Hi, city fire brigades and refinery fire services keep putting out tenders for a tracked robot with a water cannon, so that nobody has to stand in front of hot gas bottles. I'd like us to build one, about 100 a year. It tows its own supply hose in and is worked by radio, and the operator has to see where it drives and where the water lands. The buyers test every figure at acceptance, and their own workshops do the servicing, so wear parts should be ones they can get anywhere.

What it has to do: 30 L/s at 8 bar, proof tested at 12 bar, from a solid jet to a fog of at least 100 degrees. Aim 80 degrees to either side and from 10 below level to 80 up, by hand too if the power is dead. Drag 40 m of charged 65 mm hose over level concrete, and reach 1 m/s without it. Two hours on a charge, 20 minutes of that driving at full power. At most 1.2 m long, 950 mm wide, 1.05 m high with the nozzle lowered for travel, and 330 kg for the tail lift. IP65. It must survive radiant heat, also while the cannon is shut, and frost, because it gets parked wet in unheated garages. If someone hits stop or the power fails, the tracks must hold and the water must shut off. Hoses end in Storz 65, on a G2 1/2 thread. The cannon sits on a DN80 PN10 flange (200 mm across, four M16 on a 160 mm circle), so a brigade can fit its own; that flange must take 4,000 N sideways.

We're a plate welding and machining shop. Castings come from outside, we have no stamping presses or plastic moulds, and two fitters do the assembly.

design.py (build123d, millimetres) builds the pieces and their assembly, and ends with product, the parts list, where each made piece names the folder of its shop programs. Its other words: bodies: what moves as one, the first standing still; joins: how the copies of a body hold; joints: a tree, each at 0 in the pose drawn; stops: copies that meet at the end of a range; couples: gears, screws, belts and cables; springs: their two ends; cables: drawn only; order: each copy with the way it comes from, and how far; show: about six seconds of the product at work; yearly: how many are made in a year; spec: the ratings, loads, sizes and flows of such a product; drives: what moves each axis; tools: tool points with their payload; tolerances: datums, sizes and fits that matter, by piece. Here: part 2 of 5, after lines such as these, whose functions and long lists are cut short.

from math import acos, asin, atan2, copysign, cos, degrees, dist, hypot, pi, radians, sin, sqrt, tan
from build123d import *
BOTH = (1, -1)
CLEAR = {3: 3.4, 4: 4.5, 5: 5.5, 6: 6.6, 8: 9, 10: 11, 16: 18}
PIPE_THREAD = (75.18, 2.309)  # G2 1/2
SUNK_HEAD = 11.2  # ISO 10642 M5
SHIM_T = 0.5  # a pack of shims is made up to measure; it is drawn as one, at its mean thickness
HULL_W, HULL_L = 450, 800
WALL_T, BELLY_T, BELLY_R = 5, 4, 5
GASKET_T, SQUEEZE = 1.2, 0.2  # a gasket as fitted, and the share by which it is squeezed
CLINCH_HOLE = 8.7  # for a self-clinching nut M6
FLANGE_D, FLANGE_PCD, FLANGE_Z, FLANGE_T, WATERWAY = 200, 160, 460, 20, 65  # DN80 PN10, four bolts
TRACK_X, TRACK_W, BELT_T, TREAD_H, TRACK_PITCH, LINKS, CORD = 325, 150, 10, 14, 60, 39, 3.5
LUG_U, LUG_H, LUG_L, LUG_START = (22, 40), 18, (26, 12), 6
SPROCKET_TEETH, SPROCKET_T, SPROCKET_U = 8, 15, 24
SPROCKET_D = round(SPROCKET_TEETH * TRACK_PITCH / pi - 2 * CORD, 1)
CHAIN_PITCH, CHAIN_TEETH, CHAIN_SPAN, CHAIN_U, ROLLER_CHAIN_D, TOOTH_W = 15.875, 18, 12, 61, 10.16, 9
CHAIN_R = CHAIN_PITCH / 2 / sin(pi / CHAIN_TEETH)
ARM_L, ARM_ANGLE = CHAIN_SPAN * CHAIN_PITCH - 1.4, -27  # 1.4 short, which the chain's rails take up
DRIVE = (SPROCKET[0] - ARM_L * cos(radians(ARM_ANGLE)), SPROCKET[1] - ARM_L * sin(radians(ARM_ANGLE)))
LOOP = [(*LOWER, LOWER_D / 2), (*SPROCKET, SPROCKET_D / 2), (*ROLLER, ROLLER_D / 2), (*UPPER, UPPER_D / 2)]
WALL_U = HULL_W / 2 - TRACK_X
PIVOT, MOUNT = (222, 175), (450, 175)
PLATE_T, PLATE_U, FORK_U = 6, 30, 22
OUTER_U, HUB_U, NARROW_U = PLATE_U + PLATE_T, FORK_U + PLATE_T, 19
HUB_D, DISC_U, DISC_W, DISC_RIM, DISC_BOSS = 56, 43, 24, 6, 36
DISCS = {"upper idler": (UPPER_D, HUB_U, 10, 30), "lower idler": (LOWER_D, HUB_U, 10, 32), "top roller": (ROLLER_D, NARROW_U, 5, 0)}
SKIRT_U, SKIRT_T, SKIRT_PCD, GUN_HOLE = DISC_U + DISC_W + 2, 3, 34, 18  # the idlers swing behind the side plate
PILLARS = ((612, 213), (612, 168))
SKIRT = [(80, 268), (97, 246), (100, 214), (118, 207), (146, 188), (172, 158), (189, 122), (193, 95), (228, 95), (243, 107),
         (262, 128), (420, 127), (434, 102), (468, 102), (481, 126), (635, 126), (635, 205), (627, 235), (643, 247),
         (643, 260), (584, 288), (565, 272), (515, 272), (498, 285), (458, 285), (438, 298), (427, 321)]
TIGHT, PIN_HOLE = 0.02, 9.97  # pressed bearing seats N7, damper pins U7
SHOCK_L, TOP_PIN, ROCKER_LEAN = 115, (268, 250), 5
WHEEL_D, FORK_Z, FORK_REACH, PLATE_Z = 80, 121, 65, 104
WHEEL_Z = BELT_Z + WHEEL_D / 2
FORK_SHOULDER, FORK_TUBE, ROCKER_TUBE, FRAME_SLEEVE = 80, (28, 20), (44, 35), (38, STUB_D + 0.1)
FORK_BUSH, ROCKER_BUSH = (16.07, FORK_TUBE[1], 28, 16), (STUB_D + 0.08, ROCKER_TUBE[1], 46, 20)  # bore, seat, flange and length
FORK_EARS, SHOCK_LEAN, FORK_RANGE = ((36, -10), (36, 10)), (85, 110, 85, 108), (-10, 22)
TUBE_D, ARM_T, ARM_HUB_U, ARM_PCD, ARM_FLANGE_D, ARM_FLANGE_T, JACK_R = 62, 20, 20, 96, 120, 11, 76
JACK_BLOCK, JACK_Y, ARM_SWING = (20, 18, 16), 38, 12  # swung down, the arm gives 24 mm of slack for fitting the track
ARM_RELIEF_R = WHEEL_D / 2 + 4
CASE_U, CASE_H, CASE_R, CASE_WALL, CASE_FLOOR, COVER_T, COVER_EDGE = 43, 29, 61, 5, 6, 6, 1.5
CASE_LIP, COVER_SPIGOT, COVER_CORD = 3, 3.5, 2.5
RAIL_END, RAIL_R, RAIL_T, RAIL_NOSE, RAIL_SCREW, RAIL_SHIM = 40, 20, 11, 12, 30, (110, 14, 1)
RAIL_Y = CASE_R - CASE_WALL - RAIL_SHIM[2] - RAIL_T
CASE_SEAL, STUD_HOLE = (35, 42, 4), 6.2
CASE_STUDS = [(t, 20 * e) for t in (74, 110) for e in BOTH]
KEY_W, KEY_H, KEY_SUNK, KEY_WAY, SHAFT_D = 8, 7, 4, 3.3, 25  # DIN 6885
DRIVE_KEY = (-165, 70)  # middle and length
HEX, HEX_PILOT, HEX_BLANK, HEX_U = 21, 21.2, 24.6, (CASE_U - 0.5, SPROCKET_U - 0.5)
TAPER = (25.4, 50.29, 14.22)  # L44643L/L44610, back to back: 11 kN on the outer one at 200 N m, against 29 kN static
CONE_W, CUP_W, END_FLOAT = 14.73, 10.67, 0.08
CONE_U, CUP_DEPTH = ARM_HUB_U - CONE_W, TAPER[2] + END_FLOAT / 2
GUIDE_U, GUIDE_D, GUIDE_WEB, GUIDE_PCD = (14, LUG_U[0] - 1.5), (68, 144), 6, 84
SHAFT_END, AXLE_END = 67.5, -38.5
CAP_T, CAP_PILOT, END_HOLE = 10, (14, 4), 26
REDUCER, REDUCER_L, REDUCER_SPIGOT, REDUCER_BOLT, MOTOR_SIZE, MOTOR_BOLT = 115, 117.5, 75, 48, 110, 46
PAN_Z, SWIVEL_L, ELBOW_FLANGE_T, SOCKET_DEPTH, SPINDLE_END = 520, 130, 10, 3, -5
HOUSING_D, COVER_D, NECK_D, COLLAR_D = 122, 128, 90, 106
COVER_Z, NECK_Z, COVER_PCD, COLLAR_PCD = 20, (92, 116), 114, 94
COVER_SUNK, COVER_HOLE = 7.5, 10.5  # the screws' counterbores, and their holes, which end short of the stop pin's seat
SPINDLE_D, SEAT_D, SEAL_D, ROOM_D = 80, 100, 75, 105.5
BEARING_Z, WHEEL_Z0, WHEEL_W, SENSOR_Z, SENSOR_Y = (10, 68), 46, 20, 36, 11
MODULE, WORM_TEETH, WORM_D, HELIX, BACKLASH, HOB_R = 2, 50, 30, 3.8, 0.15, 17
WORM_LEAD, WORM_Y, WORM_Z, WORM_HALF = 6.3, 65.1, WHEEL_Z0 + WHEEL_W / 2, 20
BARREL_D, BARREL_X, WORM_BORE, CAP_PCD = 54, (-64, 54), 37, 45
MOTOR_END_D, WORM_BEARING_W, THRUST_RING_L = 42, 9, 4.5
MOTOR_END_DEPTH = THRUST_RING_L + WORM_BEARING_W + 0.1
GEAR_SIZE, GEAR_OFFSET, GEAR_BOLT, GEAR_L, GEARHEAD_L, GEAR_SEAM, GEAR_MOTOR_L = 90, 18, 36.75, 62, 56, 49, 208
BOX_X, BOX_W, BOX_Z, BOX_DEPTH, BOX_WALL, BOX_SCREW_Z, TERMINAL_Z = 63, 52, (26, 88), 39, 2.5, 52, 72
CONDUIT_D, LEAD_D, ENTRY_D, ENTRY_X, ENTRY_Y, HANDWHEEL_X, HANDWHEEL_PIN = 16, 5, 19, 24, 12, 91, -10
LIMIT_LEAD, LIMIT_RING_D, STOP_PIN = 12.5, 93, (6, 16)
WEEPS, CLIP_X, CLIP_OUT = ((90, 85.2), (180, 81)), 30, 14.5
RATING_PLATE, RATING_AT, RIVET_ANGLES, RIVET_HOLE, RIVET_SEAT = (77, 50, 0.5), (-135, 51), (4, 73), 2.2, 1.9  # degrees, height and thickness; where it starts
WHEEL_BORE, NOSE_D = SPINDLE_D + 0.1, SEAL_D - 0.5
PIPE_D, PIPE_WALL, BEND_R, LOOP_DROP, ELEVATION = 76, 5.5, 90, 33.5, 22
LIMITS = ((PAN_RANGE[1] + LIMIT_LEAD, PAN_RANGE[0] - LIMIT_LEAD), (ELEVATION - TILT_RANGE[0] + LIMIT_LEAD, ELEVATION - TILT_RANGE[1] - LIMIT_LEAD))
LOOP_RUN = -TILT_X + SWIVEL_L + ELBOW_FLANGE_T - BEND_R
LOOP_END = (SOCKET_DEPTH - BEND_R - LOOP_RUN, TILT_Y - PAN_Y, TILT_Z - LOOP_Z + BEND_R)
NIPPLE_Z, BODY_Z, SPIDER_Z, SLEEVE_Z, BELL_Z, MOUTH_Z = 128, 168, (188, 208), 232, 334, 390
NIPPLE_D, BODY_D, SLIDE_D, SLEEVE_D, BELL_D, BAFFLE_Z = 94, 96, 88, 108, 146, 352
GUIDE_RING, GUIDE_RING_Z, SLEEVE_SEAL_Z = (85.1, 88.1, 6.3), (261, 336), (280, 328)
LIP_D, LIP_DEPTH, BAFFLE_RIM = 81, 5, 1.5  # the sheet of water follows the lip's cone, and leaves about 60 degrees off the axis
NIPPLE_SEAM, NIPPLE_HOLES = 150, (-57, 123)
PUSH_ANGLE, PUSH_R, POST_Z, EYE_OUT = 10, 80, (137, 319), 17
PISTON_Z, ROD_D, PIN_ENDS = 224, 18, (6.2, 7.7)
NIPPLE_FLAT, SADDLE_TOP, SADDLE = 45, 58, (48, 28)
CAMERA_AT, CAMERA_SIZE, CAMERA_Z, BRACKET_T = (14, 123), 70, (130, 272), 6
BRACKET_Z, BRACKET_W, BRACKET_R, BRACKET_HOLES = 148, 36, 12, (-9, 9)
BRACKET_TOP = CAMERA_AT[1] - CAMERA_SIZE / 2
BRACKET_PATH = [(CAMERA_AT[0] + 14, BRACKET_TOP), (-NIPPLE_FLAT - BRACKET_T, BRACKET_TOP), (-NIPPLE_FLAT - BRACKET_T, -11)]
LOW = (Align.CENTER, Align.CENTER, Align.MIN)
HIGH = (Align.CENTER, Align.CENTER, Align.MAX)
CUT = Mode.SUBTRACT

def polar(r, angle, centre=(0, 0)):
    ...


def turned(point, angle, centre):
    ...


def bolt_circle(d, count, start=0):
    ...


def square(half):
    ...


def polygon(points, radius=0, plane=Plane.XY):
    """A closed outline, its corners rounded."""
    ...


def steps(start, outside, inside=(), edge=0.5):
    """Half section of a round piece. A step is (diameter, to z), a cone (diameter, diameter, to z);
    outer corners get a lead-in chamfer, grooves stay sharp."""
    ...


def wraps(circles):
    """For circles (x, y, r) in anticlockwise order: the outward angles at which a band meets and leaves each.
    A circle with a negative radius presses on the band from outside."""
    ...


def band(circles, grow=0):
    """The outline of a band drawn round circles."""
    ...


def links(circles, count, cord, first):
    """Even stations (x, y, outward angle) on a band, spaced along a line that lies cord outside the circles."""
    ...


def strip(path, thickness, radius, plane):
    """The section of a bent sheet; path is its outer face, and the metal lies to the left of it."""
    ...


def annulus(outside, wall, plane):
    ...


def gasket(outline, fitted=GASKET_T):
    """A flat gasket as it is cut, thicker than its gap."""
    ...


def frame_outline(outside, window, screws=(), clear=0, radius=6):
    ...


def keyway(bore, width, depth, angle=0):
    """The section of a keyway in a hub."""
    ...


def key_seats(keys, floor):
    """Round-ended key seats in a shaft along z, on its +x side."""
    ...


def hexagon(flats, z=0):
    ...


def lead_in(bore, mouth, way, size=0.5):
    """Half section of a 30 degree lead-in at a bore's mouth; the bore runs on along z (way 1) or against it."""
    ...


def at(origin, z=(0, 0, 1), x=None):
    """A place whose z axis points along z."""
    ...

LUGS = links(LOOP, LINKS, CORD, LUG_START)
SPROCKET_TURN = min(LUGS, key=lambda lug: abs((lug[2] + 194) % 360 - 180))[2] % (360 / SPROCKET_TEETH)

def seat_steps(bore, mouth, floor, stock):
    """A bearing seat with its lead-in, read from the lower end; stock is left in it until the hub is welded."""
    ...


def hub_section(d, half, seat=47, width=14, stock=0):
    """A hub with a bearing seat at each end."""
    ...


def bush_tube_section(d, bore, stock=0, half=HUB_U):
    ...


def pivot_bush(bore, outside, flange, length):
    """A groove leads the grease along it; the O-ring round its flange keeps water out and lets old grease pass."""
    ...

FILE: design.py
def disc_section(d, hub):
    return steps(hub, [(28, DISC_U), (d, DISC_U + DISC_W)], [(20, DISC_U + DISC_W)], 1)


def lightening_radius(d):
    return (d - 2 * DISC_RIM + DISC_BOSS) / 4 + 1


def idler_disc(d, hub, depth, holes):
    """A turned disc with a milled recess and lightening holes."""
    with BuildPart() as disc:
        revolve(disc_section(d, hub), Axis.Z)
        extrude(annulus(d - 2 * DISC_RIM, (d - DISC_BOSS) / 2 - DISC_RIM, Plane.XY.offset(DISC_U + DISC_W)), -depth, mode=CUT)
        if holes:
            with PolarLocations(lightening_radius(d), 6, 90):
                Hole(holes / 2)
    return disc.part


def make_upper_idler():
    return idler_disc(*DISCS["upper idler"])


def make_lower_idler():
    return idler_disc(*DISCS["lower idler"])


def make_top_roller():
    return idler_disc(*DISCS["top roller"])


def make_fork_plate():
    axle = (FORK_REACH, WHEEL_Z - FORK_Z)
    with BuildPart() as plate:
        with BuildSketch():
            add(band([(0, 0, 20), (*axle, 15), (*FORK_EARS[1], 13)]))
            Circle(14.15, mode=CUT)
        extrude(amount=PLATE_T)
        with Locations(axle):
            Hole(5.25)
        with Locations(*FORK_EARS):
            Hole(PIN_HOLE / 2)
    return plate.part


TUBE_NIPPLE = at((FORK_TUBE[0] / 2, 0, 0), (1, 0, 0))


def make_fork_tube():
    with BuildPart() as tube:
        revolve(bush_tube_section(*FORK_TUBE), Axis.Z)
        with Locations(TUBE_NIPPLE):
            Hole(3, 6)
    return tube.part


def make_fork_bush():
    return pivot_bush(*FORK_BUSH)


def make_road_wheel():
    with BuildPart() as wheel:
        revolve(hub_section(WHEEL_D, NARROW_U), Axis.Z)
    return wheel.part


def make_wheel_axle():
    with BuildPart() as axle:
        revolve(steps(-FORK_U, [(20.01, 14 - NARROW_U), (26, NARROW_U - 14), (20.01, FORK_U)], [(10, FORK_U)]), Axis.Z)
    return axle.part


def make_wheel_spacer():
    """Locates a bearing's inner ring against the fork."""
    with BuildPart() as spacer:
        extrude(annulus(26, 2.9, Plane.XY), FORK_U - NARROW_U)
    return spacer.part


def make_fork_spacer():
    """Takes up the screw's shoulder, so that its nut is tight without pinching the fork."""
    length = FORK_SHOULDER - 2 * OUTER_U - 0.2
    with BuildPart() as spacer:
        revolve(steps(0, [(24, length)], [(16.2, length)]), Axis.Z)
    return spacer.part


def make_side_plate():
    with BuildPart() as plate:
        with BuildSketch():
            add(polygon(SKIRT, 4))
            for i in range(4):
                with Locations((146 + 23 * i, 250)):
                    SlotOverall(26, 3.5, rotation=90, mode=CUT)
                    with Locations((-7, 0)):
                        SlotOverall(16, 3.5, mode=CUT)
            for i in range(3):
                with Locations((462 + 16 * i, 255)):
                    SlotArc(Edge.make_three_point_arc((-22, -14), (-23, 0), (-17, 14)), 3.5, mode=CUT)
            for centre, d in ((MOUNT, 39), (PIVOT, GUN_HOLE), (TOP_PIN, 22), *((p, CLEAR[8]) for p in PILLARS)):
                with Locations(centre):
                    Circle(d / 2, mode=CUT)
            with Locations(PIVOT):
                with Locations(bolt_circle(SKIRT_PCD, 4)):
                    Circle(CLEAR[4] / 2, mode=CUT)
        extrude(amount=SKIRT_T)
    return plate.part


def make_plate_pillar():
    with BuildPart() as pillar:
        revolve(steps(OUTER_U, [(16, SKIRT_U)], [(CLEAR[8], SKIRT_U)]), Axis.Z)
    return pillar.part


# ---------------------------------------------------------------- final drive


# The drive shaft is carried by the reducer's hollow shaft and by one bearing 145 further out, where the hollow shaft's play leaves it
# 0.08 each way. The tube's pilot and its flange, faced after welding, hold that bearing within 0.09; 0.01 costs 50 N
ARM_SEATS = ((WALL_U - WALL_T - 3, WALL_U - WALL_T + 4), (CASE_U, CASE_U - 15))  # mouth and floor of the seal's seat and the bearing's


def arm_tube_section(stock=0):
    inner, outer = ARM_SEATS
    return steps(inner[0], [(TUBE_D - 0.04, WALL_U - 4.4), (TUBE_D - 4.7, WALL_U - 0.6), (TUBE_D - 0.04, CASE_U)],
                 [*seat_steps(52 - TIGHT, *inner, stock), (46, outer[1]), *seat_steps(52 - TIGHT, *outer, stock)])


def make_arm_tube():
    with BuildPart() as tube:
        revolve(arm_tube_section(), Axis.Z)
    return tube.part


def make_arm_flange():
    """Its slots let the arm swing to tension the track; the jack bolt bears on its ear."""
    with BuildPart() as flange:
        with BuildSketch():
            Circle(ARM_FLANGE_D / 2)
            add(polygon([(-12, 40), (12, 40), (12, JACK_R + 10), (-12, JACK_R + 10)], 4))
            Circle(TUBE_D / 2 + 0.15, mode=CUT)
            for a in (45, 135, 225, 315):
                SlotArc(Edge.make_three_point_arc(*(polar(ARM_PCD / 2, a + t) for t in (-ARM_SWING, 0, ARM_SWING))), CLEAR[10], mode=CUT)
        extrude(amount=ARM_FLANGE_T)
    return flange.part


def make_arm_plate():
    """A relief in its lower edge clears the last road wheel at full bump, wherever the arm is clamped in its slots."""
    wheel = turned(turned(WHEELS[-1], FORK_RANGE[1], HINGES[-1]), ARM_SWING - ARM_ANGLE, DRIVE)
    with BuildPart() as plate:
        with BuildSketch():
            add(band([(0, 0, 40), (ARM_L, 0, 40)]))
            with Locations((0, 0), (ARM_L, 0)):
                Circle(TUBE_D / 2 + 0.15, mode=CUT)
            with Locations(Vector(wheel) - Vector(DRIVE)):
                Circle(ARM_RELIEF_R, mode=CUT)
        extrude(amount=ARM_T)
        with Locations(CASE_STUDS):
            Hole(3)
    return plate.part


def make_arm_hub():
    with BuildPart() as hub:
        revolve(hub_section(TUBE_D - 0.1, ARM_HUB_U, TAPER[1], CUP_DEPTH), Axis.Z)
    return hub.part


def hex_flats(start, end):
    """What is milled off a shaft's end to leave its hexagon."""
    with BuildPart() as flats:
        with Locations((0, 0, start)):
            Cylinder(HEX, end - start, align=LOW)
        extrude(hexagon(HEX - 0.05, start), end - start, mode=CUT)
    return flats.part


CAP_SEAT = [(0, SHAFT_END - END_HOLE), (8, SHAFT_END - CAP_PILOT[1]), (CAP_PILOT[0], SHAFT_END)]


def drive_shaft_section():
    return steps(-204, [(SHAFT_D - 0.02, ARM_SEATS[0][1] + 5), (30, CASE_U - 15), (SHAFT_D + 0.01, HEX_U[0]),
                        (HEX_BLANK, SHAFT_END - 2), (HEX_BLANK, HEX - 1, SHAFT_END)], CAP_SEAT)


def make_drive_shaft():
    with BuildPart() as shaft:
        revolve(drive_shaft_section(), Axis.Z)
        add(hex_flats(HEX_U[0], SHAFT_END), mode=CUT)
        extrude(key_seats([DRIVE_KEY], SHAFT_D / 2 - KEY_SUNK), KEY_H, mode=CUT)
    return shaft.part


def sprocket_axle_section():
    """The cones are clamped on its collar and a pack of shims, which is chosen on a loose mandrel for 0.05 to 0.1 of end float."""
    seat = TAPER[0] + 0.01
    return steps(AXLE_END, [(HEX - 1, HEX_BLANK, AXLE_END + 2), (HEX_BLANK, -HEX_U[1]), (seat, SHIM_T - CONE_U), (31, CONE_U), (seat, HEX_U[1]),
                            (HEX_BLANK, SHAFT_END - 2), (HEX_BLANK, HEX - 1, SHAFT_END)],
                 [(CAP_PILOT[0], AXLE_END + CAP_PILOT[1]), (8, AXLE_END + END_HOLE), *CAP_SEAT])


def make_sprocket_axle():
    with BuildPart() as axle:
        revolve(sprocket_axle_section(), Axis.Z)
        add([hex_flats(AXLE_END, -HEX_U[1]), hex_flats(HEX_U[1], SHAFT_END)], mode=CUT)
    return axle.part


def sprocket_outline():
    """Eight teeth; each pocket takes a guide lug of the track."""
    r = SPROCKET_D / 2
    base, tip = LUG_L[0] / 2 + 2.5, LUG_L[1] / 2 + 2.5
    with BuildSketch() as sketch:
        Circle(r)
        with PolarLocations(0, SPROCKET_TEETH):
            add(polygon([(r - LUG_H - 2, -tip), (r + 6, -base - 3), (r + 6, base + 3), (r - LUG_H - 2, tip)], 3), mode=CUT)
    return sketch.sketch


GUIDE_SCREWS = bolt_circle(GUIDE_PCD, 4, 45)


def make_track_sprocket():
    with BuildPart() as sprocket:
        extrude(sprocket_outline(), SPROCKET_T)
        Hole(HEX_PILOT / 2)
        extrude(hexagon(HEX), SPROCKET_T, mode=CUT)
        with Locations(GUIDE_SCREWS):
            Hole(3)
    return sprocket.part


def make_guide_ring():
    """Screwed to a sprocket, it runs between the rows of lugs and keeps the track in line."""
    (back, face), (bore, rim) = GUIDE_U, GUIDE_D
    with BuildPart() as ring:
        revolve(steps(back, [(rim, face - 3), (rim, rim - 8, face), (106, SPROCKET_U)], [(98, SPROCKET_U - GUIDE_WEB), (bore, SPROCKET_U)]), Axis.Z)
        with Locations(GUIDE_SCREWS):
            Hole(CLEAR[6] / 2, 2 * SPROCKET_U)
    return ring.part


def chain_teeth():
    """Roller seats joined by tooth flanks."""
    seat, step = ROLLER_CHAIN_D / 2 + 0.15, 360 / CHAIN_TEETH
    with BuildSketch() as sketch:
        with BuildLine():
            for i in range(CHAIN_TEETH):
                a, centre = i * step, polar(CHAIN_R, i * step)
                left, right = polar(seat, a + 180 + 62, centre), polar(seat, a + 180 - 62, centre)
                ThreePointArc(left, polar(seat, a + 180, centre), right)
                Polyline(right, polar(CHAIN_R + 3.2, a + step / 2 - 0.9), polar(CHAIN_R + 3.2, a + step / 2 + 0.9),
                         polar(seat, a + step + 180 + 62, polar(CHAIN_R, a + step)))
        make_face()
    return sketch.sketch


def chain_wheel_section():
    """The case's seal runs on its hub."""
    end = SHAFT_END + 0.5
    return steps(CASE_U, [(32, CASE_SEAL[0], CASE_U + 1.5), (CASE_SEAL[0], CHAIN_U - TOOTH_W / 2), (100, CHAIN_U + TOOTH_W / 2), (42, end)],
                 [(HEX_PILOT, end)])


def make_chain_wheel():
    with BuildPart() as wheel:
        revolve(chain_wheel_section(), Axis.Z)
        extrude(chain_teeth(), 2 * CHAIN_U, mode=Mode.INTERSECT)
        extrude(hexagon(HEX), 2 * CHAIN_U, mode=CUT)
    return wheel.part


def make_short_spacer():
    with BuildPart() as spacer:
        extrude(annulus(32, (32 - TAPER[0] - 0.2) / 2, Plane.XY), SPROCKET_U - ARM_HUB_U)
    return spacer.part


def shaft_cap_section(stock=0):
    """Stock is left on the diameters that are ground."""
    track = CASE_SEAL[0] + stock
    return steps(-CAP_PILOT[1], [(CAP_PILOT[0] - 0.03 + stock, 0), (track, CAP_T - 1), (track, CASE_SEAL[0] - 1.2, CAP_T)], [(CLEAR[8], 3), (13, 14, 3.5), (14, CAP_T)])


def make_shaft_cap():
    """Its pilot centres it in the shaft within 0.03; the cover's seal runs on its hardened rim."""
    with BuildPart() as cap:
        revolve(shaft_cap_section(), Axis.Z)
    return cap.part


CASE_ENDS = [(0, 0, CASE_R), (ARM_L, 0, CASE_R)]
CASE_TOP = CASE_H + COVER_SPIGOT - 0.1
RAIL_HOLES = [at((ARM_L / 2 + a * RAIL_SCREW, e * CASE_R, CHAIN_U - CASE_U), (0, e, 0)) for e in BOTH for a in BOTH]


def case_island():
    """Stands between the chain's runs, so that the studs clamp the cover on solid metal."""
    (front, side), (rear, _), rim = CASE_STUDS[0], CASE_STUDS[-1], 5.5
    return polygon([(front - rim, -side - rim), (rear + rim, -side - rim), (rear + rim, side + rim), (front - rim, side + rim)], rim)


def make_chain_case():
    """Packed with grease. The cover's O-ring seals sideways, in its lip, and so cannot lift the cover's ends."""
    with BuildPart() as case:
        extrude(band(CASE_ENDS), CASE_TOP)
        extrude(Pos(Z=CASE_H) * band(CASE_ENDS, -CASE_LIP), COVER_SPIGOT, mode=CUT)
        chamfer(case.edges().group_by(Axis.Z)[-1], 0.6)
        extrude(Pos(Z=CASE_FLOOR) * band(CASE_ENDS, -CASE_WALL), CASE_H, mode=CUT)
        extrude(case_island(), CASE_H)
        with Locations((0, 0), (ARM_L, 0)):
            Hole(CASE_SEAL[1] / 2)
        with Locations(CASE_STUDS):
            Hole(STUD_HOLE / 2)
        with Locations(RAIL_HOLES):  # the heads lie flush, clear of the track
            CounterSinkHole(CLEAR[5] / 2, SUNK_HEAD / 2, CASE_WALL, 90)
    return case.part


def rail_outline():
    half = ARM_L / 2 - RAIL_END
    nose = RAIL_R - sqrt(RAIL_R ** 2 - RAIL_NOSE ** 2)
    with BuildSketch() as sketch:
        with BuildLine():
            Line((-half, 0), (half, 0))
            RadiusArc((half, 0), (half + RAIL_NOSE, nose), -RAIL_R)
            Polyline((half + RAIL_NOSE, nose), (half + RAIL_NOSE, RAIL_T), (-half - RAIL_NOSE, RAIL_T), (-half - RAIL_NOSE, nose))
            RadiusArc((-half - RAIL_NOSE, nose), (-half, 0), -RAIL_R)
        make_face()
    return sketch.sketch


def make_chain_rail():
    """The chain's rollers run on it, between the link plates."""
    with BuildPart() as rail:
        extrude(rail_outline(), TOOTH_W / 2, both=True)
        with Locations([at((a * RAIL_SCREW, RAIL_T, 0), (0, 1, 0)) for a in BOTH]):
            Hole(2.5)
    return rail.part


def make_rail_shim():
    """With the cover off, its slots slide over the loosened screws."""
    length, width, thickness = RAIL_SHIM
    with BuildPart() as shim:
        with BuildSketch():
            RectangleRounded(length, width, 2)
            with Locations([(a * RAIL_SCREW, width / 2) for a in BOTH]):
                SlotCenterToCenter(width, CLEAR[5], 90, mode=CUT)
        extrude(amount=thickness)
    return shim.part


def make_chain_cover():
    with BuildPart() as cover:
        extrude(Pos(Z=COVER_SPIGOT) * band(CASE_ENDS), COVER_T - COVER_SPIGOT)
        chamfer(cover.edges().group_by(Axis.Z)[-1], COVER_EDGE)
        extrude(band(CASE_ENDS, -CASE_WALL), COVER_SPIGOT)  # carries the O-ring
        with Locations((0, 0), (ARM_L, 0)):
            Hole(CASE_SEAL[1] / 2)
        with Locations(CASE_STUDS):
            Hole(STUD_HOLE / 2)
    return cover.part


def make_case_spacer():
    with BuildPart() as spacer:
        revolve(steps(ARM_T / 2, [(14, CASE_U)], [(CLEAR[6], CASE_U)]), Axis.Z)
    return spacer.part


# ---------------------------------------------------------------- monitor

WORM = at((0, WORM_Y, WORM_Z), (1, 0, 0), (0, 1, 0))  # in a swivel: z along the worm, x away from the wheel
WORM_NIPPLE = WORM * at((BARREL_D / 2, 0, 0), (1, 0, 0))  # greases the mesh
CLIP = WORM * at((BARREL_D / 2, 0, CLIP_X), (1, 0, 0))
RATING = Pos(Z=RATING_AT[1]) * Rot(Z=RATING_AT[0])
GEAR_BOLTS = [(GEAR_OFFSET + x, y) for x, y in square(GEAR_BOLT)]
COVER_SCREWS, COLLAR_BOLTS, CAP_SCREWS = bolt_circle(COVER_PCD, 6), bolt_circle(COLLAR_PCD, 6, 30), bolt_circle(CAP_PCD, 3)


def radial(r, z, angle=PUSH_ANGLE):
    """A place on a swivel or the nozzle whose z axis points outward and whose x axis points along the waterway."""
    return at((*polar(r, angle), z), (*polar(1, angle), 0), (0, 0, 1))


STOP_SEAT = radial(BOX_X, SENSOR_Z, 0)
WEEP_HOLES = [radial(HOUSING_D / 2, z, a) for a, z in WEEPS]  # a leak past the seal runs out ahead of the bearings
RIVET_HOLES = [RATING * radial(HOUSING_D / 2, 0, a) for a in RIVET_ANGLES]


def make_monitor_flange():
    with BuildPart() as flange:
        revolve(steps(0, [(FLANGE_D, FLANGE_T)], [(WATERWAY, FLANGE_T - SOCKET_DEPTH), (PIPE_D + 0.2, FLANGE_T)], 1), Axis.Z)
        with Locations(bolt_circle(FLANGE_PCD, 4, 45)):
            Hole(CLEAR[16] / 2)
        with Locations(COVER_SCREWS):  # a driver reaches the cover's screws through these
            Hole(3.5)
    return flange.part


def make_riser():
    length = PAN_Z + SPINDLE_END - FLANGE_Z - FLANGE_T
    with BuildPart() as riser:
        revolve(steps(-SOCKET_DEPTH, [(PIPE_D, 0), (89, length), (PIPE_D, length + SOCKET_DEPTH)], [(WATERWAY, length + SOCKET_DEPTH)]), Axis.Z)
    return riser.part


NUT_Z = BEARING_Z[1] + 10
WHEEL_KEY = ((WHEEL_Z0 + 2, 36),)
RING_NOTCH = (WHEEL_KEY[0][0], WHEEL_KEY[0][1] + 1)


def make_spindle():
    with BuildPart() as spindle:
        revolve(steps(SPINDLE_END, [(89, BEARING_Z[0] - 2), (86, BEARING_Z[0]), (SPINDLE_D + 0.01, NUT_Z - 1), (75.8, NUT_Z + 1.5), (78, NUT_Z + 7),
                                    (78, NOSE_D, NUT_Z + 8.5), (NOSE_D, 98), (SEAL_D - 4.8, 102), (NOSE_D, 106), (NOSE_D, SEAL_D - 1.5, 108)],
                      [(PIPE_D + 0.2, SPINDLE_END + SOCKET_DEPTH), (WATERWAY, 108)]), Axis.Z)
        extrude(key_seats(WHEEL_KEY, SPINDLE_D / 2 - 3), 5, mode=CUT)
    return spindle.part


def make_swivel_cover():
    with BuildPart() as cover:
        revolve(steps(0, [(COVER_D, COVER_Z - SHIM_T), (COLLAR_D - 0.05, COVER_Z + 4)], [(89.6, BEARING_Z[0]), (SEAT_D - TIGHT, COVER_Z + 4)]), Axis.Z)
        with Locations([at((*p, 0), (0, 0, -1)) for p in COVER_SCREWS]):
            CounterBoreHole(CLEAR[5] / 2, 4.75, COVER_SUNK, COVER_Z)
        with Locations(at((*polar(COVER_D / 2, 30), 5), (*polar(1, 30), 0))):
            Hole(1.5, 22)
            Hole(3, 9)
    return cover.part


def make_cover_shim():
    """Sets the swivel's bearings. The gap under the snug cover is measured and filled from both sides with foils,
    for 0 to 0.02 of preload, 1 kN at most."""
    with BuildPart() as shim:
        with BuildSketch():
            Circle(HOUSING_D / 2)
            Circle(COLLAR_D / 2 + 0.1, mode=CUT)
            with Locations(COVER_SCREWS):
                Circle(CLEAR[5] / 2, mode=CUT)
            split(bisect_by=Plane.YZ.offset(0.1))
        extrude(amount=SHIM_T)
    return shim.part


def limit_ring_section():
    return steps(COVER_Z, [(86, COVER_Z + 6), (LIMIT_RING_D, WHEEL_Z0)], [(SPINDLE_D + 0.1, WHEEL_Z0)])


def make_limit_ring():
    """Spaces the worm wheel and carries two limit screws; the wheel's key clocks it. One ring serves pan and tilt."""
    with BuildPart() as ring:
        revolve(limit_ring_section(), Axis.Z)
        extrude(key_seats([RING_NOTCH], SPINDLE_D / 2 - 1), 10, mode=CUT)
        with Locations([radial(LIMIT_RING_D / 2, SENSOR_Z, a) for pair in LIMITS for a in pair]):
            Hole(3, 8)
    return ring.part


def make_rating_plate():
    angle, height, thickness = RATING_PLATE
    with BuildPart() as plate:
        with BuildSketch(Plane.XZ):
            with Locations((HOUSING_D / 2 + thickness / 2, 0)):
                Rectangle(thickness, height)
        revolve(axis=Axis.Z, revolution_arc=angle)
        with Locations([radial(HOUSING_D / 2, 0, a) for a in RIVET_ANGLES]):
            Hole(RIVET_HOLE / 2, 2)
    return plate.part


def make_spindle_nut():
    with BuildPart() as nut:
        revolve(steps(NUT_Z, [(86, NUT_Z + 1), (89, NUT_Z + 7)], [(78, NUT_Z + 7)], 0.3), Axis.Z)
        with Locations([at((*polar(44.5, a), NUT_Z + 4), (*polar(1, a), 0)) for a in (45, 135, 225, 315)]):  # for a pin spanner
            Hole(1.5, 2.5)
    return nut.part


def housing_casting(stock=0):
    """The swivel housing with its worm barrel, motor pad and sensor boss; stock is left on the faces that fit."""
    near, far = BARREL_X
    with BuildPart() as housing:
        revolve(steps(COVER_Z - stock, [(HOUSING_D, NECK_Z[0] - 3), (HOUSING_D, HOUSING_D - 6, NECK_Z[0]), (NECK_D, NECK_Z[1]),
                                        (COLLAR_D, SWIVEL_L + stock)], edge=0), Axis.Z)
        with Locations(WORM * Pos(Z=near)):
            Cylinder(BARREL_D / 2, far - near + stock, align=LOW)
        with BuildSketch(Plane(WORM * Pos(GEAR_OFFSET, 0, near - stock))):
            RectangleRounded(GEAR_SIZE, GEAR_SIZE, 6)
        extrude(amount=10 + stock)
        with BuildSketch(Plane.YZ.offset(BOX_X + stock)):
            with Locations((0, sum(BOX_Z) / 2)):
                RectangleRounded(BOX_W, BOX_Z[1] - BOX_Z[0], 4)
        extrude(amount=-9 - stock)
        add(housing_room(stock), mode=CUT)
        with Locations(WORM):
            Cylinder((WORM_BORE - TIGHT - stock) / 2, 2 * (stock - near), mode=CUT)
    return housing.part


def housing_room(stock):
    with BuildPart() as room:
        revolve(steps(COVER_Z - stock, [(ROOM_D - 1.5 * stock, BEARING_Z[1] - 0.5), (SEAT_D - stock, NUT_Z - stock), (91, NUT_Z + 9),
                                        (SEAL_D - stock, SWIVEL_L + stock)], edge=0), Axis.Z)
    return room.part


# Lead-ins of the register, the bearing seat and the seal bore
HOUSING_MOUTHS = ((COLLAR_D, COVER_Z, 1, 0.5), (SEAT_D, BEARING_Z[1] - 0.5, 1, 0.5), (SEAL_D, NUT_Z + 9, 1, 1), (SEAL_D, SWIVEL_L, -1, 1))


def make_swivel_housing():
    with BuildPart() as housing:
        add(housing_casting())
        with Locations((0, 0, COVER_Z)):
            Hole(COLLAR_D / 2, 4.5)
        for bore, mouth, way, size in HOUSING_MOUTHS:
            revolve(lead_in(bore, mouth, way, size), Axis.Z, mode=CUT)
        with Locations(WORM * Pos(Z=BARREL_X[0])):
            Hole((MOTOR_END_D - TIGHT) / 2, MOTOR_END_DEPTH)
        for bore, mouth, way in zip((MOTOR_END_D, WORM_BORE), BARREL_X, BOTH):
            add(WORM * revolve(lead_in(bore - TIGHT, mouth, way), Axis.Z, mode=Mode.PRIVATE), mode=CUT)
        with Locations([(*p, COVER_Z) for p in COVER_SCREWS]):
            Hole(2.5, COVER_HOLE)
        with Locations([(*p, SWIVEL_L) for p in COLLAR_BOLTS]):
            Hole(3, 10.5)
        with Locations([WORM * Pos(*p, BARREL_X[0] + 5) for p in GEAR_BOLTS]):
            Hole(3, 5)
        with Locations([WORM * Pos(*p, BARREL_X[1]) for p in CAP_SCREWS]):
            Hole(2, 10)
        with Locations([at((BOX_X, e * SENSOR_Y, SENSOR_Z), (1, 0, 0)) for e in BOTH]):
            Hole(4, 14)
        with Locations([at((BOX_X, 0, z), (1, 0, 0)) for z in (BOX_SCREW_Z, TERMINAL_Z)]):
            Hole(2, 7.5)
        with Locations(WORM_NIPPLE):
            Hole(3, 10)
        with Locations(CLIP):
            Hole(2.5, 6)
        with Locations(STOP_SEAT):
            Hole((STOP_PIN[0] - TIGHT) / 2, 12)
        with Locations(WEEP_HOLES):
            Hole(1.5, 17)
        with Locations(RIVET_HOLES):
            Hole(RIVET_SEAT / 2, 4.5)
    return housing.part


WORM_ROOT, WORM_TIP = WORM_D - 2.5 * MODULE, WORM_D + 2 * MODULE
WORM_GAP_FLOOR = WORM_LEAD / 2 - 2.5 * MODULE * tan(radians(20))

WORM_SEATS = (BARREL_X[0] + THRUST_RING_L, BARREL_X[1] - 4 - WORM_BEARING_W)
WORM_SOCKET = 15.1  # loose on the gearhead's shaft, which only drives it


def worm_section():
    near, far = WORM_SEATS
    return steps(near, [(25.01, near + WORM_BEARING_W), (28, -WORM_HALF - 12), (WORM_ROOT - 0.4, -WORM_HALF), (WORM_TIP, WORM_HALF),
                        (WORM_ROOT - 0.4, far), (20.01, far + WORM_BEARING_W), (11.98, HANDWHEEL_X + 7)], [(WORM_SOCKET, near + 30), (0, HANDWHEEL_X + 7)])


def make_worm():  # right-hand, one start, self-locking, its thread hardened
    flank = (WORM_TIP + 1 - WORM_ROOT) / 2 * tan(radians(20))
    a, b = WORM_GAP_FLOOR / 2, WORM_GAP_FLOOR / 2 + flank
    gap = polygon([(WORM_ROOT / 2, -a), (WORM_TIP / 2 + 0.5, -b), (WORM_TIP / 2 + 0.5, b), (WORM_ROOT / 2, a)], plane=Plane.XZ)
    turn = Solid.sweep(gap.face(), Edge.make_helix(WORM_LEAD, WORM_LEAD, WORM_D / 2), is_frenet=True)
    with BuildPart() as worm:
        revolve(worm_section(), Axis.Z)
        for i in range(-4, 4):
            add(turn.moved(Pos(Z=i * WORM_LEAD)), mode=CUT)
        extrude(Pos(Z=WORM_SEATS[0]) * keyway(WORM_SOCKET, 5, 2.3), 22, mode=CUT)
        with Locations(at((6, 0, HANDWHEEL_X + HANDWHEEL_PIN), (1, 0, 0))):
            Hole(1.49, 13)
    return worm.part


def make_thrust_ring():
    """Ends flush with the motor's pad and centres the gearhead, whose pilot stays clear of the bearing."""
    with BuildPart() as ring:
        revolve(steps(0, [(MOTOR_END_D - 0.05, THRUST_RING_L)], [(WORM_BORE, THRUST_RING_L)], 0.3), Axis.Z)
    return ring.part


def make_worm_cap():
    """Shims under its spigot set the worm's end float to 0.05 at most, 0.06 degrees of aim."""
    end = BARREL_X[1]
    with BuildPart() as cap:
        revolve(steps(end - 4 + SHIM_T, [(WORM_BORE - 0.05, end), (BARREL_D, end + 5)], [(29, end - 2.5), (12.3, end + 5)]), Axis.Z)
        with Locations(CAP_SCREWS):
            Hole(CLEAR[4] / 2, 2 * end)
    return cap.part


def handwheel_casting():
    with BuildPart() as wheel:
        Torus(28, 5)
        with Locations((0, 0, 7)):
            Cylinder(10, 12 - HANDWHEEL_PIN, align=HIGH)
        for a in (30, 150, 270):
            with Locations(Rot(Z=a) * Pos(X=17)):
                Box(22, 7, 5)
    return wheel.part


def make_handwheel():
    with BuildPart() as wheel:
        add(handwheel_casting())
        Hole(6)
        with Locations(at((0, 0, HANDWHEEL_PIN), (1, 0, 0))):
            Hole(1.5, 11)
    return wheel.part


BOX_FACE = (BOX_W, BOX_Z[1] - BOX_Z[0])
BOX_ROOM = tuple(size - 2 * BOX_WALL for size in BOX_FACE)


def box_entry(side, end):
    """The middle of an entry in the box's wall; z points out of the box."""
    return at((side * ENTRY_Y, end * (BOX_FACE[1] - BOX_WALL) / 2, ENTRY_X), (0, end, 0))


def make_switch_box():
    """Covers the limit switches and the terminals of a swivel; z points away from the housing. Its boss limits the gasket's squeeze."""
    with BuildPart() as box:
        with BuildSketch():
            RectangleRounded(*BOX_FACE, 4)
        extrude(amount=BOX_DEPTH)
        fillet(box.edges().group_by(Axis.Z)[-1], 2)
        with BuildSketch():
            RectangleRounded(*BOX_ROOM, 1.5)
        extrude(amount=BOX_DEPTH - BOX_WALL, mode=CUT)
        with Locations((0, BOX_SCREW_Z - sum(BOX_Z) / 2, -GASKET_T)):
            Cylinder(4.5, BOX_DEPTH + GASKET_T, align=LOW)
            Hole(CLEAR[4] / 2)
        with Locations([box_entry(side, end) for side in BOTH for end in BOTH]):
            Hole(ENTRY_D / 2, BOX_WALL)
    return box.part


def make_box_gasket():
    return gasket(frame_outline(BOX_FACE, BOX_ROOM, radius=1.5))


def make_elbow_flange():
    with BuildPart() as flange:
        revolve(steps(-16, [(SEAL_D - 1.5, SEAL_D - 0.1, -14), (SEAL_D - 0.1, -11), (SEAL_D - 4.8, -7), (SEAL_D - 0.1, 0), (COLLAR_D, ELBOW_FLANGE_T)],
                      [(WATERWAY, ELBOW_FLANGE_T - SOCKET_DEPTH), (PIPE_D + 0.2, ELBOW_FLANGE_T)]), Axis.Z)
        with Locations(COLLAR_BOLTS):
            Hole(CLEAR[6] / 2)
    return flange.part


def make_loop_pipe():
    """Up from the pan swivel, out to the robot's right, and back down to the tilt swivel. It is bent with long ends, which are then cut back."""
    drop = Vector(0, -cos(radians(LOOP_DROP)), -sin(radians(LOOP_DROP))) * BEND_R
    top = Vector(-BEND_R - LOOP_RUN, 0, BEND_R)
    with BuildPart() as pipe:
        with BuildLine():
            FilletPolyline((0, 0, -SOCKET_DEPTH), (0, 0, BEND_R), top, radius=BEND_R)
            ThreePointArc(top, top + drop - (BEND_R, 0, 0), top + 2 * drop)
            Line(top + 2 * drop, LOOP_END)
        sweep(annulus(PIPE_D, PIPE_WALL, Plane.XY.offset(-SOCKET_DEPTH)))
    return pipe.part


def make_nozzle_elbow():
    start = (-BEND_R - SOCKET_DEPTH, 0, 0)
    with BuildPart() as elbow:
        with BuildLine():
            FilletPolyline(start, (0, 0, 0), (0, 0, NIPPLE_Z + SOCKET_DEPTH), radius=BEND_R)
        sweep(annulus(PIPE_D, PIPE_WALL, Plane(start, z_dir=(1, 0, 0))))
    return elbow.part


def nipple_section():
    return steps(NIPPLE_Z, [(NIPPLE_D, NIPPLE_SEAM), (NIPPLE_D - 1.6, NIPPLE_SEAM + 1.5), (NIPPLE_D, BODY_Z), (70.6, BODY_Z + 4),
                            (PIPE_THREAD[0], SPIDER_Z[0] - 2), (PIPE_THREAD[0], 71.2, SPIDER_Z[0])],
                 [(PIPE_D + 0.2, NIPPLE_Z + SOCKET_DEPTH), (WATERWAY - 1, SPIDER_Z[0])])


def make_nozzle_nipple():  # G2 1/2
    with BuildPart() as nipple:
        revolve(nipple_section(), Axis.Z)
        for angle in (PUSH_ANGLE, 180):
            with Locations(radial(NIPPLE_FLAT, BRACKET_Z, angle)):
                Box(60, 40, 5, align=LOW, mode=CUT)
        with Locations(radial(NIPPLE_FLAT, POST_Z[0])):
            Hole(4, 6)
        with Locations([radial(NIPPLE_FLAT, BRACKET_Z + z, 180) for z in BRACKET_HOLES]):
            Hole(2.5, 10)
        with Locations([radial(NIPPLE_D / 2, NIPPLE_SEAM - 8, a) for a in NIPPLE_HOLES]):  # for a pin spanner
            Hole(3, 5)
    return nipple.part


def make_nozzle_body():
    """The plain bore ahead of its thread seats the nipple's O-ring. The sleeve runs on two guide rings, 75 apart, and not on the metal."""
    land = SLIDE_D - 0.4
    guides = [[(land, z - 0.1), (GUIDE_RING[0], z + GUIDE_RING[2] + 0.1)] for z in GUIDE_RING_Z]
    seals = [row for z in SLEEVE_SEAL_Z for row in ((land, z - 2), (SLIDE_D - 4.6, z + 2))]
    with BuildPart() as body:
        revolve(steps(BODY_Z, [(BODY_D, SLEEVE_Z), *guides[0], *seals, *guides[1], (land, BAFFLE_Z - 2), (land, land - 1.6, BAFFLE_Z)],
                      [(76.6, 75.4, BODY_Z + 0.6), (75.4, BODY_Z + 4.5), (PIPE_THREAD[0], SPIDER_Z[0] - 3), (75.6, SPIDER_Z[0] + 2), (72, SPIDER_Z[1]),
                       (WATERWAY, BAFFLE_Z - LIP_DEPTH), (WATERWAY, LIP_D, BAFFLE_Z)]), Axis.Z)
        with Locations([radial(BODY_D / 2, 222, a) for a in (-35, 145)]):  # for a pin spanner
            Hole(3, 5)
    return body.part


def sleeve_section():
    """A skirt covers the body's shoulder. Forward, the straight bore turns the sheet of water into a jet; drawn back, the bell lets it spread."""
    return steps(SLEEVE_Z, [(SLEEVE_D - 2, 242), (SLEEVE_D - 6, 247), (SLEEVE_D, BELL_Z), (BELL_D, MOUTH_Z)],
                 [(BODY_D + 0.6, SLEEVE_Z + 22), (SLIDE_D + 1.6, SLIDE_D + 0.2, SLEEVE_Z + 24), (SLIDE_D + 0.2, 364), (SLIDE_D + 0.2, 112, 369), (112, 381),
                  (112, BELL_D - 7, MOUTH_Z)], 1)


def make_pattern_sleeve():
    with BuildPart() as sleeve:
        revolve(sleeve_section(), Axis.Z)
        with Locations(radial(SLEEVE_D / 2, POST_Z[1])):
            Hole(3, 12)
    return sleeve.part


def spider_section():
    return steps(SPIDER_Z[0], [(71.9, SPIDER_Z[1])], [(12, SPIDER_Z[1])])


def make_spider():
    """Holds the stem; its three vanes straighten the stream."""
    with BuildPart() as spider:
        revolve(spider_section(), Axis.Z)
        with BuildSketch(Plane.XY.offset(SPIDER_Z[0])) as windows:
            Circle(WATERWAY / 2)
            Circle(11, mode=CUT)
            with PolarLocations(20, 3):
                Rectangle(40, 3, mode=CUT)
            fillet(windows.vertices(), 4.5)
        extrude(amount=SPIDER_Z[1] - SPIDER_Z[0], mode=CUT)
    return spider.part


def make_stem():
    start, seat = SPIDER_Z[1], BAFFLE_Z - 8
    with BuildPart() as stem:
        revolve(steps(start - 19, [(9.4, 12, start - 17.7), (12, start - 3.5), (9.4, start), (18, seat), (10, BAFFLE_Z + 25), (10, 7.8, BAFFLE_Z + 26)]), Axis.Z)
    return stem.part


def make_baffle():
    """Leaves a ring gap of 3.9 mm on a circle of 73: 900 mm2 x 0.9 x 37 m/s = 30 L/s at 0.69 MPa, what is left of 0.8 at the coupling."""
    with BuildPart() as baffle:
        revolve(steps(BAFFLE_Z - 8, [(18, 54, BAFFLE_Z - 2), (54, 71, BAFFLE_Z + BAFFLE_RIM), (71, BAFFLE_Z + 8)], [(10.2, BAFFLE_Z + 8)]), Axis.Z)
    return baffle.part


def make_post_saddle():
    """Seats the front post on the round sleeve; x points outward."""
    with BuildPart() as saddle:
        with BuildSketch():
            with Locations((SADDLE_TOP, 0)):
                Rectangle(12, SADDLE[0], align=(Align.MAX, Align.CENTER))
            Circle(SLEEVE_D / 2, mode=CUT)
        extrude(amount=SADDLE[1] / 2, both=True)
        with Locations(radial(SADDLE_TOP, 0, 0)):
            Hole(CLEAR[6] / 2, 6)
    return saddle.part


def make_front_post():
    """Carries the eye of the actuator's rod; one screw passes through it and the saddle into the sleeve."""
    end = PUSH_R + PIN_ENDS[1]
    with BuildPart() as post:
        revolve(steps(SADDLE_TOP, [(18, PUSH_R - 6), (9.95, end)], [(CLEAR[6], end)]), Axis.Z)
    return post.part


def make_rear_post():
    """Welded to the nipple; carries the actuator's rear eye."""
    eye = PUSH_R + EYE_OUT
    with BuildPart() as post:
        revolve(steps(NIPPLE_FLAT - 5, [(7.9, NIPPLE_FLAT), (16, eye - 6), (9.95, eye + PIN_ENDS[0])], [(0, eye - 8), (6, eye + PIN_ENDS[0])]), Axis.Z)
    return post.part


def make_post_washer():
    with BuildPart() as washer:
        extrude(annulus(17, (17 - CLEAR[6]) / 2, Plane.XY), 2.5)
    return washer.part


def make_camera_bracket():
    with BuildPart() as bracket:
        extrude(strip(BRACKET_PATH, BRACKET_T, BRACKET_R, Plane.XY), BRACKET_W / 2, both=True)
        with Locations([at((-NIPPLE_FLAT, 0, z), (1, 0, 0)) for z in BRACKET_HOLES]
                       + [at((CAMERA_AT[0], BRACKET_TOP, z), (0, 1, 0)) for z in BRACKET_HOLES]):
            Hole(CLEAR[5] / 2, BRACKET_T)
    return bracket.part


# ---------------------------------------------------------------- bought parts

FLATS = {6: 10, 8: 13, 10: 16, 12: 18, 16: 24}
KEYS = {3: 2.5, 4: 3, 5: 4, 6: 5, 8: 6, 10: 8}


def make_cap_screw(d, length):
    head = {3: 5.5, 4: 7, 5: 8.5, 6: 10, 8: 13, 10: 16}[d]
    with BuildPart() as screw:
        revolve(steps(-length, [(d - 0.8, d, 0.4 - length), (d, 0), (head, 0.9 * d), (head, 0.9 * head, d)], edge=0), Axis.Z)
        extrude(hexagon(KEYS[d], 0.45 * d), d, mode=CUT)
    return screw.part


def make_button_screw(d, length):
    head, high = {3: 5.7, 4: 7.6, 5: 9.5, 6: 10.5}[d], 0.55 * d
    with BuildPart() as screw:
        revolve(steps(-length, [(d - 0.8, d, 0.4 - length), (d, 0), (head, 0.15 * high), (head, 0.85 * head, 0.55 * high),
                                (0.85 * head, 0.52 * head, high)], edge=0), Axis.Z)
        extrude(hexagon(KEYS[d] - 0.8, 0.3 * high), d, mode=CUT)
    return screw.part


def hex_body(flats, height):
    corners, edge = flats / cos(pi / 6), 0.06 * flats
    with BuildPart() as body:
        extrude(hexagon(flats), height)
        revolve(steps(0, [(flats - 0.1, corners + 0.1, edge), (corners + 0.1, height - edge), (corners + 0.1, flats - 0.1, height)], edge=0),
                Axis.Z, mode=Mode.INTERSECT)
    return body.part


def make_bolt(d, length):
    with BuildPart() as bolt:
        add(hex_body(FLATS[d], {6: 4, 8: 5.3, 10: 6.4, 16: 10}[d]))
        revolve(steps(-length, [(d - 1.2, d, 0.6 - length), (d, 0)], edge=0), Axis.Z)
    return bolt.part


def make_nut(d, top=None):
    """A plain nut, or one with a "nylon" insert or a "dome"."""
    height = 0.8 * d if top == "dome" else {6: 5.2, 8: 6.8, 10: 8.4, 12: 10.8, 16: 14.8}[d]
    with BuildPart() as nut:
        add(hex_body(FLATS[d], height))
        if top == "nylon":
            revolve(steps(height, [(0.94 * FLATS[d], 0.8 * FLATS[d], height + 0.3 * d)], edge=0), Axis.Z)
        if top == "dome":
            with Locations((0, 0, height)):
                Cylinder(0.475 * FLATS[d], 0.4 * d, align=LOW)
            with Locations((0, 0, 1.2 * d)):
                Sphere(0.475 * FLATS[d], 0, 90, align=LOW)
        Hole(d / 2, 1.2 * d if top == "dome" else 2 * d)
    return nut.part


def make_ring(bore, outside, length, edge=0):
    """Washers, bearing rings, seals and pins."""
    with BuildPart() as ring:
        revolve(steps(0, [(outside, length)], [(bore, length)], edge), Axis.Z)
    return ring.part


def make_stud(d, length):
    with BuildPart() as stud:
        revolve(steps(-length, [(d, 0)]), Axis.Z)
    return stud.part


def make_inner_ring(bore, outside, width):
    return make_ring(bore, round(bore + 0.318 * (outside - bore), 1), width, 0.3)


def make_outer_ring(bore, outside, width):
    return make_ring(round(bore + 0.318 * (outside - bore), 1) + 0.6, outside, width, 0.3)


def make_taper_cone():
    """With its rollers, and the seal on its back rib."""
    with BuildPart() as cone:
        revolve(steps(0, [(33, CONE_W - 3), (TAPER[1] - 0.4, CONE_W - 0.5), (35, CONE_W)], [(TAPER[0], CONE_W)], 0.3), Axis.Z)
    return cone.part


def make_sunk_screw(d, length):  # ISO 10642, from the top of its head
    with BuildPart() as screw:
        revolve(steps(-length, [(d - 1, d, 0.5 - length), (d, (d - SUNK_HEAD) / 2), (d, 2 * d, d - SUNK_HEAD / 2), (2 * d, 0)], edge=0), Axis.Z)
        extrude(hexagon(0.6 * d), -2.3, mode=CUT)
    return screw.part


def make_cover_seal():
    path = band(CASE_ENDS, -(CASE_WALL + CASE_LIP) / 2).face().outer_wire()
    with BuildPart() as seal:
        with BuildSketch(Plane(path @ 0, (0, 0, 1), path % 0)):
            Circle(COVER_CORD / 2)
        sweep(path=path)
    return seal.part


def make_o_ring(bore, cord):
    with BuildPart() as ring:
        Torus((bore + cord) / 2, cord / 2)
    return ring.part


def make_key(length, height=KEY_H):  # DIN 6885 A
    with BuildPart() as key:
        extrude(key_seats(((0, length),), 0), height)
    return key.part


def make_shoulder_screw():  # ISO 7379
    with BuildPart() as screw:
        revolve(steps(-FORK_SHOULDER - 18, [(12, -FORK_SHOULDER), (15.98, 0), (24, 11)]), Axis.Z)
        extrude(hexagon(8, 5), 6, mode=CUT)
    return screw.part


def make_panel_nut(d, height=5):
    with BuildPart() as nut:
        add(hex_body(d + 5, height))
        Hole(d / 2)
    return nut.part


def make_clinch_nut():
    with BuildPart() as nut:
        revolve(steps(-0.9, [(CLINCH_HOLE, 0), (11, 4)], [(6, 4)], edge=0), Axis.Z)
    return nut.part


def make_grommet(bore):
    half = BOX_WALL / 2
    with BuildPart() as grommet:
        revolve(steps(-half - 1.5, [(ENTRY_D + 2, -half), (ENTRY_D, half), (ENTRY_D + 2, half + 1.5)], [(bore - 0.6, half + 1.5)], edge=0), Axis.Z)
    return grommet.part


def make_track():
    """Cleats with a centre block outside, two rows of guide lugs inside; z runs across it."""
    half, top = TRACK_W / 2, BELT_T + TREAD_H
    with BuildPart() as link:  # x points outward
        loft([polygon([(-e, -half + w), (e, -half + w), (e, half - w), (-e, half - w)], plane=Plane.YZ.offset(x))
              for x, e, w in ((BELT_T - 2, 8, 0.5), (top - 2, 4, 22))])
        loft([polygon([(-e, -w), (e, -w), (e, w), (-e, w)], plane=Plane.YZ.offset(x)) for x, e, w in ((BELT_T - 4, 18, 19), (top, 13, 14))])
        for u in (LUG_U[0], -LUG_U[1]):
            extrude(polygon([(-LUG_H, -LUG_L[1] / 2), (2.5, -LUG_L[0] / 2 - 1), (2.5, LUG_L[0] / 2 + 1), (-LUG_H, LUG_L[1] / 2)],
                            plane=Plane.XY.offset(u)), LUG_U[1] - LUG_U[0])
    with BuildPart() as track:
        extrude(band(LOOP, BELT_T), half, both=True)
        extrude(band(LOOP), half, both=True, mode=CUT)
        with Locations([Location((x, y), angle) for x, y, angle in LUGS]):
            add(link.part)
        Box(4 * HULL_L, 10, 2 * TRACK_W, align=(Align.CENTER, Align.MAX, Align.CENTER), mode=CUT)  # the cleats flatten on the floor
    return track.part


def make_chain():
    y, bend, chord = RAIL_Y + RAIL_R, -RAIL_R - ROLLER_CHAIN_D / 2, CHAIN_TEETH * CHAIN_PITCH / 2 / pi
    ends = [(0, 0, CHAIN_R), (RAIL_END, -y, bend), (ARM_L - RAIL_END, -y, bend), (ARM_L, 0, CHAIN_R), (ARM_L - RAIL_END, y, bend), (RAIL_END, y, bend)]
    first = radians((SPROCKET_TURN - ARM_ANGLE - wraps(ends)[0][0]) % (360 / CHAIN_TEETH)) * chord
    with BuildPart() as chain:  # the link plates are drawn as two bands
        extrude(band(ends, 7.3), 9.5, both=True)
        extrude(band(ends, -7.3), 9.5, both=True, mode=CUT)
        extrude(band(ends, 8), 4.85, both=True, mode=CUT)
        with Locations([p[:2] for p in links(ends, CHAIN_TEETH + 2 * CHAIN_SPAN, chord - CHAIN_R, first)]):
            Cylinder(ROLLER_CHAIN_D / 2, 12)
    return chain.part


def worm_wheel_teeth(z):
    """The outline at z from the wheel's middle: the teeth turn with the lead, and wrap round the worm."""
    r = MODULE * WORM_TEETH / 2 / cos(radians(HELIX))
    pressure = atan2(tan(radians(20)), cos(radians(HELIX)))
    twist = degrees(WORM_LEAD * asin(2 * z / WORM_D) / 2 / pi / r)
    flank, floor = (q - sqrt(q * q - z * z) for q in (HOB_R, HOB_R + 1.25 * MODULE))

    def half(radius):
        here = acos(r * cos(pressure) / radius)
        return degrees((pi * r / WORM_TEETH - BACKLASH) / 2 / r + (1 + flank / r) * tan(pressure) - pressure - tan(here) + here)

    root, tip, step, edges = r - 1.25 * MODULE + floor, r + MODULE, 360 / WORM_TEETH, []
    for i in range(WORM_TEETH):
        a = i * step + twist
        up, down = ([(*polar(q, a + e * half(q)), WORM_Z + z) for q in (root, (root + tip) / 2, tip)] for e in (-1, 1))
        edges += [Edge.make_three_point_arc(*up), Edge.make_line(up[2], down[2]), Edge.make_three_point_arc(*down[::-1]),
                  Edge.make_line(down[0], (*polar(root, a + step - half(root)), WORM_Z + z))]
    return Face(Wire(edges))


def make_worm_wheel():
    """Throated, so that it bears on the worm along a line: about 170 MPa at 51 N m."""
    top = WHEEL_Z0 + WHEEL_W
    with BuildPart() as wheel:
        loft([worm_wheel_teeth(WHEEL_W * i / 4) for i in range(-2, 3)])
        revolve(steps(top, [(86, BEARING_Z[1])], edge=0), Axis.Z)
        Hole(WHEEL_BORE / 2, 2 * top)
        extrude(keyway(SPINDLE_D, KEY_W, 2.3), 2 * top, mode=CUT)
    return wheel.part


def make_shock():
    """Coil-over damper; its eyes lie along y."""
    coils = [row for i in range(7) for row in ((24, 27 + 10 * i - 1), (28, 36, 27 + 10 * i + 1), (36, 27 + 10 * i + 3), (36, 28, 27 + 10 * i + 5))]
    with BuildPart() as shock:
        revolve(steps(7, [(14, 19), (36, 23), *coils, (24, 94), (36, 97), (12, SHOCK_L - 7)], edge=0), Axis.Z)
        for z, half, bore in ((0, FORK_U - 0.2, 10.1), (SHOCK_L, PLATE_U, 10.1)):
            with Locations(at((0, 0, z), (0, 1, 0))):
                Cylinder(9, 2 * half)
                Hole(bore / 2)
    return shock.part


def make_reducer():
    """Right-angle reducer; z is its hollow output, x points to its motor. Its spigot sits in the side wall and seats the arm's O-ring."""
    with BuildPart() as case:
        with BuildSketch():
            RectangleRounded(REDUCER, REDUCER, 10)
        extrude(amount=-REDUCER)
        with Locations(at((0, 0, -REDUCER / 2), (1, 0, 0))):
            Cylinder(50, REDUCER_L, align=LOW)
        with BuildSketch(Plane(at((REDUCER_L, 0, -REDUCER / 2), (1, 0, 0)))):
            RectangleRounded(MOTOR_SIZE, MOTOR_SIZE, 8)
        extrude(amount=-18)
        Cylinder(REDUCER_SPIGOT / 2, WALL_T - 0.2, align=LOW)
        revolve(steps(-REDUCER, [(44.2, -100.1), (72, -77.9), (44.2, -3.5), (TUBE_D, WALL_T - 1.6), (TUBE_D, TUBE_D + 1.6, WALL_T - 0.2)], edge=0),
                Axis.Z, mode=CUT)
        with Locations(square(REDUCER_BOLT)):
            Hole(4, 14)
        with Locations(bolt_circle(ARM_PCD, 4, 45)):
            Hole(5, 22)
        with Locations(at((REDUCER_L, 0, -REDUCER / 2), (1, 0, 0))):
            Hole(15.1, REDUCER_L - 10)
            with Locations((0, 0, -REDUCER_L + 55)):
                Cylinder(24, 12.2, mode=CUT)
            Hole(47.5, 4)
            with Locations(square(MOTOR_BOLT)):
                Hole(4, 18)
    return case.part


def make_reducer_output():
    with BuildPart() as output:
        revolve(steps(3 - REDUCER, [(44, -100), (70, -78), (44, -4)], [(SHAFT_D + 0.02, -4)]), Axis.Z)
        extrude(keyway(SHAFT_D, KEY_W, KEY_WAY), -REDUCER, mode=CUT)
    return output.part


def make_reducer_input():
    with BuildPart() as pinion:
        revolve(steps(5, [(30, REDUCER_L - 61), (46, REDUCER_L - 49), (30, REDUCER_L - 22.8)], [(19.02, 42), (0, REDUCER_L - 22.8)]), Axis.Z)
        extrude(keyway(19, 6, 2.8), 40, mode=CUT)
    return pinion.part


def make_drive_motor():
    with BuildPart() as motor:
        with BuildSketch():
            RectangleRounded(MOTOR_SIZE, MOTOR_SIZE, 8)
        extrude(amount=-180)
        with BuildSketch(Plane.XY.offset(-12)):
            with Locations(square(MOTOR_BOLT + 5)):
                RectangleRounded(28, 28, 8)
            with PolarLocations(MOTOR_SIZE / 2, 4):
                with GridLocations(1, 12, 1, 5):
                    Rectangle(8, 5)
        extrude(amount=-170, mode=CUT)
        Cylinder(47.45, 3.5, align=LOW)
        with Locations(square(MOTOR_BOLT)):
            Hole(CLEAR[8] / 2)
        revolve(steps(-180, [(19.2, -150.1), (57, -29.9), (19.2, 4)], edge=0), Axis.Z, mode=CUT)
        with Locations(at((0, 0, -160), (0, -1, 0)) * Pos(Z=MOTOR_SIZE / 2 - 6)):  # keyed power socket
            Cylinder(13, 20, align=LOW)
    return motor.part
